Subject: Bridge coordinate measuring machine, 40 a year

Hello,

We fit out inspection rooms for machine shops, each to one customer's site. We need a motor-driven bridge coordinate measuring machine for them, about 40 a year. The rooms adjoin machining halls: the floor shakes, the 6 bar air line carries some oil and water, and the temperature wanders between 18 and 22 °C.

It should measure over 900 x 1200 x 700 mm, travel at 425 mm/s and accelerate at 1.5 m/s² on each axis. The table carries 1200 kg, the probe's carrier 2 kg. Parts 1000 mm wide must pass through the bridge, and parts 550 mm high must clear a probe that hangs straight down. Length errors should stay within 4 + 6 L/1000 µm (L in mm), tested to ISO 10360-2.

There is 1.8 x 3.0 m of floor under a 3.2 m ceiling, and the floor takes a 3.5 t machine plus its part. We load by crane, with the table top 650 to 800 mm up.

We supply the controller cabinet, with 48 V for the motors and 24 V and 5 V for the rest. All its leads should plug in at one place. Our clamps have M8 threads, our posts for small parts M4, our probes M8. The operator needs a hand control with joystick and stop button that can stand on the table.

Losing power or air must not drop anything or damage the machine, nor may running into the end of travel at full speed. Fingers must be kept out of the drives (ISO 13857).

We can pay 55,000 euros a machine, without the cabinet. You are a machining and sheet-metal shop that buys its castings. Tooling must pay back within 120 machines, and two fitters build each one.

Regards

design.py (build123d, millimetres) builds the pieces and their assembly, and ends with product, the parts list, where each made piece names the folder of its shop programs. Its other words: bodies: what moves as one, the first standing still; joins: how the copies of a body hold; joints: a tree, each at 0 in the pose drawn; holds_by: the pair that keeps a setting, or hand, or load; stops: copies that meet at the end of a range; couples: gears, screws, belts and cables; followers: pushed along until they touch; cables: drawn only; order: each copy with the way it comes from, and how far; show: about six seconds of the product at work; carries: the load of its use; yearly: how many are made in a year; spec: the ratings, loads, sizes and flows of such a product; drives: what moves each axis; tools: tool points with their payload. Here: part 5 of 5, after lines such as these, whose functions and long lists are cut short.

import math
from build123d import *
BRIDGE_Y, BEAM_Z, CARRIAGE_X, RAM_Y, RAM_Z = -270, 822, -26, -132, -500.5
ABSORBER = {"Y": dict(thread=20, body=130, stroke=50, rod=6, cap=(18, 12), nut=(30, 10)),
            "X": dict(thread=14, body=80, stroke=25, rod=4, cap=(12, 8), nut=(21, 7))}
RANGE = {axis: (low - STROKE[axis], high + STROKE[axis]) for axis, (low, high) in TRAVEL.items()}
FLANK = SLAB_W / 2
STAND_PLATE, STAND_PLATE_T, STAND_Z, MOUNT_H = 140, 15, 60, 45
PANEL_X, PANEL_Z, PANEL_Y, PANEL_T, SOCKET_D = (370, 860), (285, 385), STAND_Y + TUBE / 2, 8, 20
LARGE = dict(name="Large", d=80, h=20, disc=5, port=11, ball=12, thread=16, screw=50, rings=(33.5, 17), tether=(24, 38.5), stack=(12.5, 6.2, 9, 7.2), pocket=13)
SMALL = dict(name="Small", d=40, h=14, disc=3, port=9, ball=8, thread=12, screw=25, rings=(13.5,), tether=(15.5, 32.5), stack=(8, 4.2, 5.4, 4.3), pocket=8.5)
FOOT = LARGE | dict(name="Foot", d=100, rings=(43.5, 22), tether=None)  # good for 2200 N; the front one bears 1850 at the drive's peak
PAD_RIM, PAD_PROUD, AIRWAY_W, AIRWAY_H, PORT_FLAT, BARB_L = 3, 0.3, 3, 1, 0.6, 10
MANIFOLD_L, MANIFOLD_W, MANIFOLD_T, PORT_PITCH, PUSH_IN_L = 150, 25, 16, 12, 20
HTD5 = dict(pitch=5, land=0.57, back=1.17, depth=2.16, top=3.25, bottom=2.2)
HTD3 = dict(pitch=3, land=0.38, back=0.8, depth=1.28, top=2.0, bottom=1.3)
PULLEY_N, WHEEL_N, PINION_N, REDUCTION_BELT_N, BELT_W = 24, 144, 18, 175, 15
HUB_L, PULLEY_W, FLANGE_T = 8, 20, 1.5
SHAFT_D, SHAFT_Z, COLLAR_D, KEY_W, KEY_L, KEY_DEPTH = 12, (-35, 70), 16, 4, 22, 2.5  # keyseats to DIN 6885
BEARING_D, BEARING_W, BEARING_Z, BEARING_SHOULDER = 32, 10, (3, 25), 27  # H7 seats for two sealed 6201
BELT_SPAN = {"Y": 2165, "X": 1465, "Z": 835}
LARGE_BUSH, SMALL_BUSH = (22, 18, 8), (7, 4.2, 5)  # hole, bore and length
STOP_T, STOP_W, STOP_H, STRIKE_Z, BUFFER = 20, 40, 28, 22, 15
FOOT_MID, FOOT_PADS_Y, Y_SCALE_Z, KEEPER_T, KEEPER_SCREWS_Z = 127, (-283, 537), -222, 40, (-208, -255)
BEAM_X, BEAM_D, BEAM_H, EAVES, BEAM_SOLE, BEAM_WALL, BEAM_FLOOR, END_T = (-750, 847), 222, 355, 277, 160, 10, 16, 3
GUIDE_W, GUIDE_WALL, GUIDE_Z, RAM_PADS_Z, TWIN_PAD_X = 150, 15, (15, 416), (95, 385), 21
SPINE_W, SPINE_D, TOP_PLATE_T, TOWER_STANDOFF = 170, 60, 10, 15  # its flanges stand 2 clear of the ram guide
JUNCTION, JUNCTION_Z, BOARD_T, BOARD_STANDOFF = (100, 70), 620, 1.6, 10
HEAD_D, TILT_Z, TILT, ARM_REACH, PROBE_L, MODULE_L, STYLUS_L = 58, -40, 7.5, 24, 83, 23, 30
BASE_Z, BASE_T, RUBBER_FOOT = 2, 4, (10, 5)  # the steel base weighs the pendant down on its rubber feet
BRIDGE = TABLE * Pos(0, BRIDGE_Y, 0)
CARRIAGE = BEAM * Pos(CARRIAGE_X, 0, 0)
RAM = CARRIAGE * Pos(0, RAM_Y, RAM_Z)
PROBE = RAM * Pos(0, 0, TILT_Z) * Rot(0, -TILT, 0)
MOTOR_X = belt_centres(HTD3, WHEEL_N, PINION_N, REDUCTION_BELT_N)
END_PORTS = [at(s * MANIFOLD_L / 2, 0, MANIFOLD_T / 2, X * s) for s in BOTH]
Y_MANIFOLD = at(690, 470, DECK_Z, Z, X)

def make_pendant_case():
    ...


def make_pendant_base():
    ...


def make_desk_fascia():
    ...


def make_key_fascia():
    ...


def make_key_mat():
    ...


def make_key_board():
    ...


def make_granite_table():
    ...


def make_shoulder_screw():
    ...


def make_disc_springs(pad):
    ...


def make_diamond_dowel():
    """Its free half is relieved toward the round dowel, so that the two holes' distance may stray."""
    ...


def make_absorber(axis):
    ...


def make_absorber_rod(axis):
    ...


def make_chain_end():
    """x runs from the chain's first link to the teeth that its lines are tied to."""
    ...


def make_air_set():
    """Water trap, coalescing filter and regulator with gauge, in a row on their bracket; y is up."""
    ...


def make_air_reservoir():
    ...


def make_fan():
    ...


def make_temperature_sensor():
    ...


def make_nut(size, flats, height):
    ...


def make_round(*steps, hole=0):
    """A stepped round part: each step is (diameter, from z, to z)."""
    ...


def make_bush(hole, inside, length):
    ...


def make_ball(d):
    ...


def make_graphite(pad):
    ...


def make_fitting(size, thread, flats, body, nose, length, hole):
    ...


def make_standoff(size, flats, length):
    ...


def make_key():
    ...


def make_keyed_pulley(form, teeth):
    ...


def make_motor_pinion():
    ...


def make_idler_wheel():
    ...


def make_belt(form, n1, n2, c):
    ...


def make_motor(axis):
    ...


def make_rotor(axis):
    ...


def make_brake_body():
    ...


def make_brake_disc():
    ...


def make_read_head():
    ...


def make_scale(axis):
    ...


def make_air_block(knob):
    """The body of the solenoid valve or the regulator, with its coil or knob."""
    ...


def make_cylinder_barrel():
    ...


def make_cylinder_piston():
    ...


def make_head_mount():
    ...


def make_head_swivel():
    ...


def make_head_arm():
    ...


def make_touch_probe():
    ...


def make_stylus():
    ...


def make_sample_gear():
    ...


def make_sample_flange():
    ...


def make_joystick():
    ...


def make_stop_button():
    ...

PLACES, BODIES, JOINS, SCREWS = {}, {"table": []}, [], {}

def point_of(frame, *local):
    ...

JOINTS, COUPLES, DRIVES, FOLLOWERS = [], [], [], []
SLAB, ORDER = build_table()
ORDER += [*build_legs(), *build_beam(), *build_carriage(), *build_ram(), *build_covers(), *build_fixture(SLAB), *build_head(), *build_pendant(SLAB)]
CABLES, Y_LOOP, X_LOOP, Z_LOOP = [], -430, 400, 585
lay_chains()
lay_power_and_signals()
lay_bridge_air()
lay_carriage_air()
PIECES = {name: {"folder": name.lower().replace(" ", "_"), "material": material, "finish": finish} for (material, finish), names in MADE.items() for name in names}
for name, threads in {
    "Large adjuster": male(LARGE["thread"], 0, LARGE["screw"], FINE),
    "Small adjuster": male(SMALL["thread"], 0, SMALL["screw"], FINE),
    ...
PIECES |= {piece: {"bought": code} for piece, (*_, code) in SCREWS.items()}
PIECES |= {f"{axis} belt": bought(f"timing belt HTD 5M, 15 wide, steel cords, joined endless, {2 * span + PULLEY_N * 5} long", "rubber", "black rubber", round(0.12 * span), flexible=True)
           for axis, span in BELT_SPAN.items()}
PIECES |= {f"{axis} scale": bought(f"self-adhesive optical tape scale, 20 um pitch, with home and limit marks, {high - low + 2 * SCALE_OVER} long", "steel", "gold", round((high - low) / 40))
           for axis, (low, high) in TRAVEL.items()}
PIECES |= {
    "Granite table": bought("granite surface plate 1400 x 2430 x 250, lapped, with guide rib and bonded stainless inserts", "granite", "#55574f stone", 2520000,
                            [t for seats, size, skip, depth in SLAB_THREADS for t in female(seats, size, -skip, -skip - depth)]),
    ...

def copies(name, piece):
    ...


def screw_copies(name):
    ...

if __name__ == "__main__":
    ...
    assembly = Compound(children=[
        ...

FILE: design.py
        *copies("Pendant case", make_pendant_case()),  # Pendant case
        *copies("Key fascia", make_key_fascia()),  # Key fascia
        *copies("Desk fascia", make_desk_fascia()),  # Desk fascia
        *copies("Key mat", make_key_mat()),  # Key mat
        *copies("Key board", make_key_board()),  # Key board
        *copies("Pendant base", make_pendant_base()),  # Pendant base
        *copies("Isolating mount", make_round((140, 0, MOUNT_H), (20, -14, 0))),  # Isolating mount
        *copies("Granite table", make_granite_table()),  # Granite table
        *copies("Lock nut M20", make_nut(20, 30, 10)),  # Lock nut M20
        *copies("Levelling foot", make_round((100, 0, 16), (36, 16, 28), (20, 28, 108))),  # Levelling foot
        *copies("Nut M6", make_nut(6, 10, 5.2)),  # Nut M6
        *copies("Panel socket", make_round((23, 0, 2), (SOCKET_D, -14, 9))),  # Panel socket
        *copies("Socket nut", make_nut(SOCKET_D, 23, 3)),  # Socket nut
        *copies("Solenoid valve", make_air_block(26)),  # Solenoid valve
        *copies("Air set", make_air_set()),  # Air set
        *copies("Air reservoir", make_air_reservoir()),  # Air reservoir
        *copies("Y chain end", make_chain_end()),  # Y chain end
        *copies("X chain end", make_chain_end()),  # X chain end
        *copies("Temperature sensor", make_temperature_sensor()),  # Temperature sensor
        *copies("Y scale", make_scale("Y")),  # Y scale
        *copies("Bearing inner ring", make_round((18.4, 0, BEARING_W), hole=SHAFT_D)),  # Bearing inner ring
        *copies("Bearing outer ring", make_round((BEARING_D, 0, BEARING_W), hole=18.5)),  # Bearing outer ring
        *copies("Parallel key", make_key()),  # Parallel key
        *copies("Drive pulley", make_keyed_pulley(HTD5, PULLEY_N)),  # Drive pulley
        *copies("Reduction pulley", make_keyed_pulley(HTD3, WHEEL_N)),  # Reduction pulley
        *copies("Servo motor", make_motor("Y")),  # Servo motor
        *copies("Servo motor rotor", make_rotor("Y")),  # Servo motor rotor
        *copies("Motor pinion", make_motor_pinion()),  # Motor pinion
        *copies("Reduction belt", make_belt(HTD3, WHEEL_N, PINION_N, MOTOR_X)),  # Reduction belt
        *copies("Y belt", make_belt(HTD5, PULLEY_N, PULLEY_N, BELT_SPAN["Y"])),  # Y belt
        *copies("Idler hub", make_round((11, 0, PULLEY_W - 0.5), (19, 4, PULLEY_W - 2), hole=6.2)),  # Idler hub
        *copies("Idler wheel", make_idler_wheel()),  # Idler wheel
        *copies("Shoulder screw", make_shoulder_screw()),  # Shoulder screw
        *copies("Large graphite disc", make_graphite(LARGE)),  # Large graphite disc
        *copies("Foot graphite disc", make_graphite(FOOT)),  # Foot graphite disc
        *copies("Hose barb", make_fitting(5, 3.5, 7, 3, 3.2, BARB_L, 2)),  # Hose barb
        *copies("Ball 12", make_ball(LARGE["ball"])),  # Ball 12
        *copies("Large disc springs", make_disc_springs(LARGE)),  # Large disc springs
        *copies("Lock nut M16", make_nut(16, 24, 8)),  # Lock nut M16
        *copies("Dowel", make_round((8, 0, 24))),  # Dowel
        *copies("Diamond dowel", make_diamond_dowel()),  # Diamond dowel
        *copies("Large grommet", make_bush(*LARGE_BUSH)),  # Large grommet
        *copies("Read head", make_read_head()),  # Read head
        *copies("Push-in fitting", make_fitting(10, 6, 13, 15, 12, PUSH_IN_L, 6)),  # Push-in fitting
        *copies("Y shock absorber", make_absorber("Y")),  # Y shock absorber
        *copies("Y absorber rod", make_absorber_rod("Y")),  # Y absorber rod
        *copies("Y absorber nut", make_nut(ABSORBER["Y"]["thread"], *ABSORBER["Y"]["nut"])),  # Y absorber nut
        *copies("X shock absorber", make_absorber("X")),  # X shock absorber
        *copies("X absorber rod", make_absorber_rod("X")),  # X absorber rod
        *copies("X absorber nut", make_nut(ABSORBER["X"]["thread"], *ABSORBER["X"]["nut"])),  # X absorber nut
        *copies("X belt", make_belt(HTD5, PULLEY_N, PULLEY_N, BELT_SPAN["X"])),  # X belt
        *copies("X motor", make_motor("X")),  # X motor
        *copies("X motor rotor", make_rotor("X")),  # X motor rotor
        *copies("Fan", make_fan()),  # Fan
        *copies("X scale", make_scale("X")),  # X scale
        *copies("Balance regulator", make_air_block(22)),  # Balance regulator
        *copies("Buffer", make_round((BUFFER, 0, BUFFER), (4, -6, 0))),  # Buffer
        *copies("Z motor", make_motor("Z")),  # Z motor
        *copies("Z motor rotor", make_rotor("Z")),  # Z motor rotor
        *copies("Brake disc", make_brake_disc()),  # Brake disc
        *copies("Brake", make_brake_body()),  # Brake
        *copies("Z belt", make_belt(HTD5, PULLEY_N, PULLEY_N, BELT_SPAN["Z"])),  # Z belt
        *copies("Small graphite disc", make_graphite(SMALL)),  # Small graphite disc
        *copies("Ball 8", make_ball(SMALL["ball"])),  # Ball 8
        *copies("Small disc springs", make_disc_springs(SMALL)),  # Small disc springs
        *copies("Lock nut M12", make_nut(12, 18, 6)),  # Lock nut M12
        *copies("Pressure switch", make_fitting(10, 6, 13, 8, 14, 30, 2)),  # Pressure switch
        *copies("Board standoff", make_standoff(3, 5.5, BOARD_STANDOFF)),  # Board standoff
        *copies("Z scale", make_scale("Z")),  # Z scale
        *copies("Small grommet", make_bush(*SMALL_BUSH)),  # Small grommet
        *copies("Balance cylinder", make_cylinder_barrel()),  # Balance cylinder
        *copies("Balance piston", make_cylinder_piston()),  # Balance piston
        *copies("Clinch nut M4", make_round((7.9, 0, 2), (5.4, -0.9, 0), hole=4)),  # Clinch nut M4
        *copies("Clinch nut M5", make_round((8.7, 0, 2), (6.4, -0.9, 0), hole=5)),  # Clinch nut M5
        *copies("Tower standoff", make_standoff(4, 7, TOWER_STANDOFF)),  # Tower standoff
        *copies("Sample gear", make_sample_gear()),  # Sample gear
        *copies("Sample flange", make_sample_flange()),  # Sample flange
        *copies("Head mount", make_head_mount()),  # Head mount
        *copies("Head swivel", make_head_swivel()),  # Head swivel
        *copies("Head arm", make_head_arm()),  # Head arm
        *copies("Touch probe", make_touch_probe()),  # Touch probe
        *copies("Stylus", make_stylus()),  # Stylus
        *copies("Stop collar", make_round((30, 0, 1), hole=16.2)),  # Stop collar
        *copies("Joystick", make_joystick()),  # Joystick
        *copies("Stop button", make_stop_button()),  # Stop button
        *copies("Speed knob", make_round((7, -14, 0), (10, 0, 13))),  # Speed knob
        *copies("Joystick nut", make_nut(30, 35, 3)),  # Joystick nut
        *copies("Stop button nut", make_nut(16, 19, 3)),  # Stop button nut
        *copies("Speed knob nut", make_nut(7, 10, 3)),  # Speed knob nut
        *copies("Cable gland", make_fitting(8, 6, 10, 3, 8, 8, 5)),  # Cable gland
        *copies("Gland nut", make_nut(8, 11, 3)),  # Gland nut
        *copies("Rubber foot", make_round((RUBBER_FOOT[0], -RUBBER_FOOT[1], 0))),  # Rubber foot
        *screw_copies("Button screw M3x8"),  # Button screw M3x8
        *screw_copies("Button screw M4x10"),  # Button screw M4x10
        *screw_copies("Button screw M4x12"),  # Button screw M4x12
        *screw_copies("Button screw M4x8"),  # Button screw M4x8
        *screw_copies("Button screw M5x12"),  # Button screw M5x12
        *screw_copies("Cap screw M10x35"),  # Cap screw M10x35
        *screw_copies("Cap screw M3x12"),  # Cap screw M3x12
        *screw_copies("Cap screw M3x16"),  # Cap screw M3x16
        *screw_copies("Cap screw M3x35"),  # Cap screw M3x35
        *screw_copies("Cap screw M4x12"),  # Cap screw M4x12
        *screw_copies("Cap screw M4x18"),  # Cap screw M4x18
        *screw_copies("Cap screw M4x20"),  # Cap screw M4x20
        *screw_copies("Cap screw M4x25"),  # Cap screw M4x25
        *screw_copies("Cap screw M4x35"),  # Cap screw M4x35
        *screw_copies("Cap screw M4x40"),  # Cap screw M4x40
        *screw_copies("Cap screw M4x45"),  # Cap screw M4x45
        *screw_copies("Cap screw M5x16"),  # Cap screw M5x16
        *screw_copies("Cap screw M5x25"),  # Cap screw M5x25
        *screw_copies("Cap screw M5x30"),  # Cap screw M5x30
        *screw_copies("Cap screw M5x65"),  # Cap screw M5x65
        *screw_copies("Cap screw M6x14"),  # Cap screw M6x14
        *screw_copies("Cap screw M6x16"),  # Cap screw M6x16
        *screw_copies("Cap screw M6x20"),  # Cap screw M6x20
        *screw_copies("Cap screw M6x25"),  # Cap screw M6x25
        *screw_copies("Cap screw M6x45"),  # Cap screw M6x45
        *screw_copies("Cap screw M6x50"),  # Cap screw M6x50
        *screw_copies("Cap screw M8x25"),  # Cap screw M8x25
        *screw_copies("Cap screw M8x35"),  # Cap screw M8x35
        *screw_copies("Cap screw M8x45"),  # Cap screw M8x45
        *screw_copies("Countersunk screw M4x10"),  # Countersunk screw M4x10
        *screw_copies("Countersunk screw M5x16"),  # Countersunk screw M5x16
        *screw_copies("Countersunk screw M6x16"),  # Countersunk screw M6x16
        *screw_copies("Hexagon bolt M20x60"),  # Hexagon bolt M20x60
        *screw_copies("Set screw M4x25"),  # Set screw M4x25
        *screw_copies("Set screw M4x6"),  # Set screw M4x6
        *screw_copies("Set screw M5x6"),  # Set screw M5x6
        *screw_copies("Tapping screw 2.2x6.5"),  # Tapping screw 2.2x6.5
        *screw_copies("Tapping screw 2.9x13"),  # Tapping screw 2.9x13
    ])

TIP = point_of(PROBE, 0, 0, -ARM_REACH - PROBE_L - MODULE_L - STYLUS_L)
product = {
    "name": "Bridge coordinate measuring machine 9.12.7",
    "yearly": 40,
    "pieces": PIECES,
    "bodies": BODIES,
    "joins": JOINS,
    "joints": [
        {"name": "Y", "type": "slide", "on": "table", "moves": "bridge", "at": point_of(BRIDGE, FLANK, FOOT_MID, 0), "axis": [0, 1, 0], "range": RANGE["Y"]},
        {"name": "X", "type": "slide", "on": "bridge", "moves": "carriage", "at": point_of(CARRIAGE, 0, BEAM_D / 2, EAVES), "axis": [1, 0, 0], "range": RANGE["X"]},
        # At the top of Z a level probe passes 12 under the chin. The lowest 65 serve a tilted probe: the controller keeps an upright one off the table.
        {"name": "Z", "type": "slide", "on": "carriage", "moves": "ram", "at": point_of(CARRIAGE, 0, RAM_Y, sum(RAM_PADS_Z) / 2), "axis": [0, 0, 1], "range": RANGE["Z"]},
        # The head is set by hand and locks in steps, not by friction
        {"name": "swivel", "type": "hinge", "on": "ram", "moves": "swivel", "at": point_of(RAM), "axis": [0, 0, 1], "range": [-180, 165], "holds_by": ["Head mount-1", "Head swivel-1"]},
        {"name": "tilt", "type": "hinge", "on": "swivel", "moves": "probe", "at": point_of(PROBE), "axis": [0, -1, 0], "range": [-TILT, 90 - TILT], "holds_by": ["Head swivel-1", "Head arm-1"]},
        *JOINTS],
    "stops": [{"joint": axis, "at": end, "between": [f"{axis} absorber rod-{n + 1}" if axis in ABSORBER else f"Buffer-{n + 1}", f"Stop block-{2 * k + n + 1}"]}
              for k, axis in enumerate(RANGE) for n, end in enumerate(RANGE[axis])],
    "couples": COUPLES,
    "followers": FOLLOWERS,
    "drives": DRIVES,
    "tools": [{"on": "Head flange-1", "at": TIP, "payload_kg": 2}],
    "cables": CABLES,
    "order": ORDER,
    "show": [{"move": {"Z": 450}, "seconds": 1.2}, {"move": {"X": -400, "Y": 650}, "seconds": 1.8}, {"move": {"X": 400, "Y": 200, "Z": 150}, "seconds": 2},
             {"move": {"X": 121, "Y": -219, "Z": 20}, "seconds": 1.2}, {"move": {"Z": -54.8}, "seconds": 0.7}, {"move": {"Z": 60}, "seconds": 0.4},
             {"move": {"X": -32, "Y": -66}, "seconds": 0.6}, {"move": {"Z": 10.2}, "seconds": 0.6}, {"move": {"Z": 60}, "seconds": 0.3},
             {"move": {"X": 0, "Y": 0}, "seconds": 0.4}, {"move": {"Z": 0}, "seconds": 0.4}],
    "carries": [{"on": ["Granite table-1"], "newtons": 12000}],
    "spec": {"grams": 3000000,
             "volts": 48, "mates": [["Granite table-1", "M8"], ["Fixture plate-1", "M4"]],
             "flows": [{"of": "air", "bar": 5.5, "in": point_of(BRIDGE * Y_MANIFOLD * END_PORTS[1], 0, 0, PUSH_IN_L - 2), "out": point_of(BRIDGE * Y_MANIFOLD * END_PORTS[0], 0, 0, PUSH_IN_L - 2), "bore": 5}]},
}
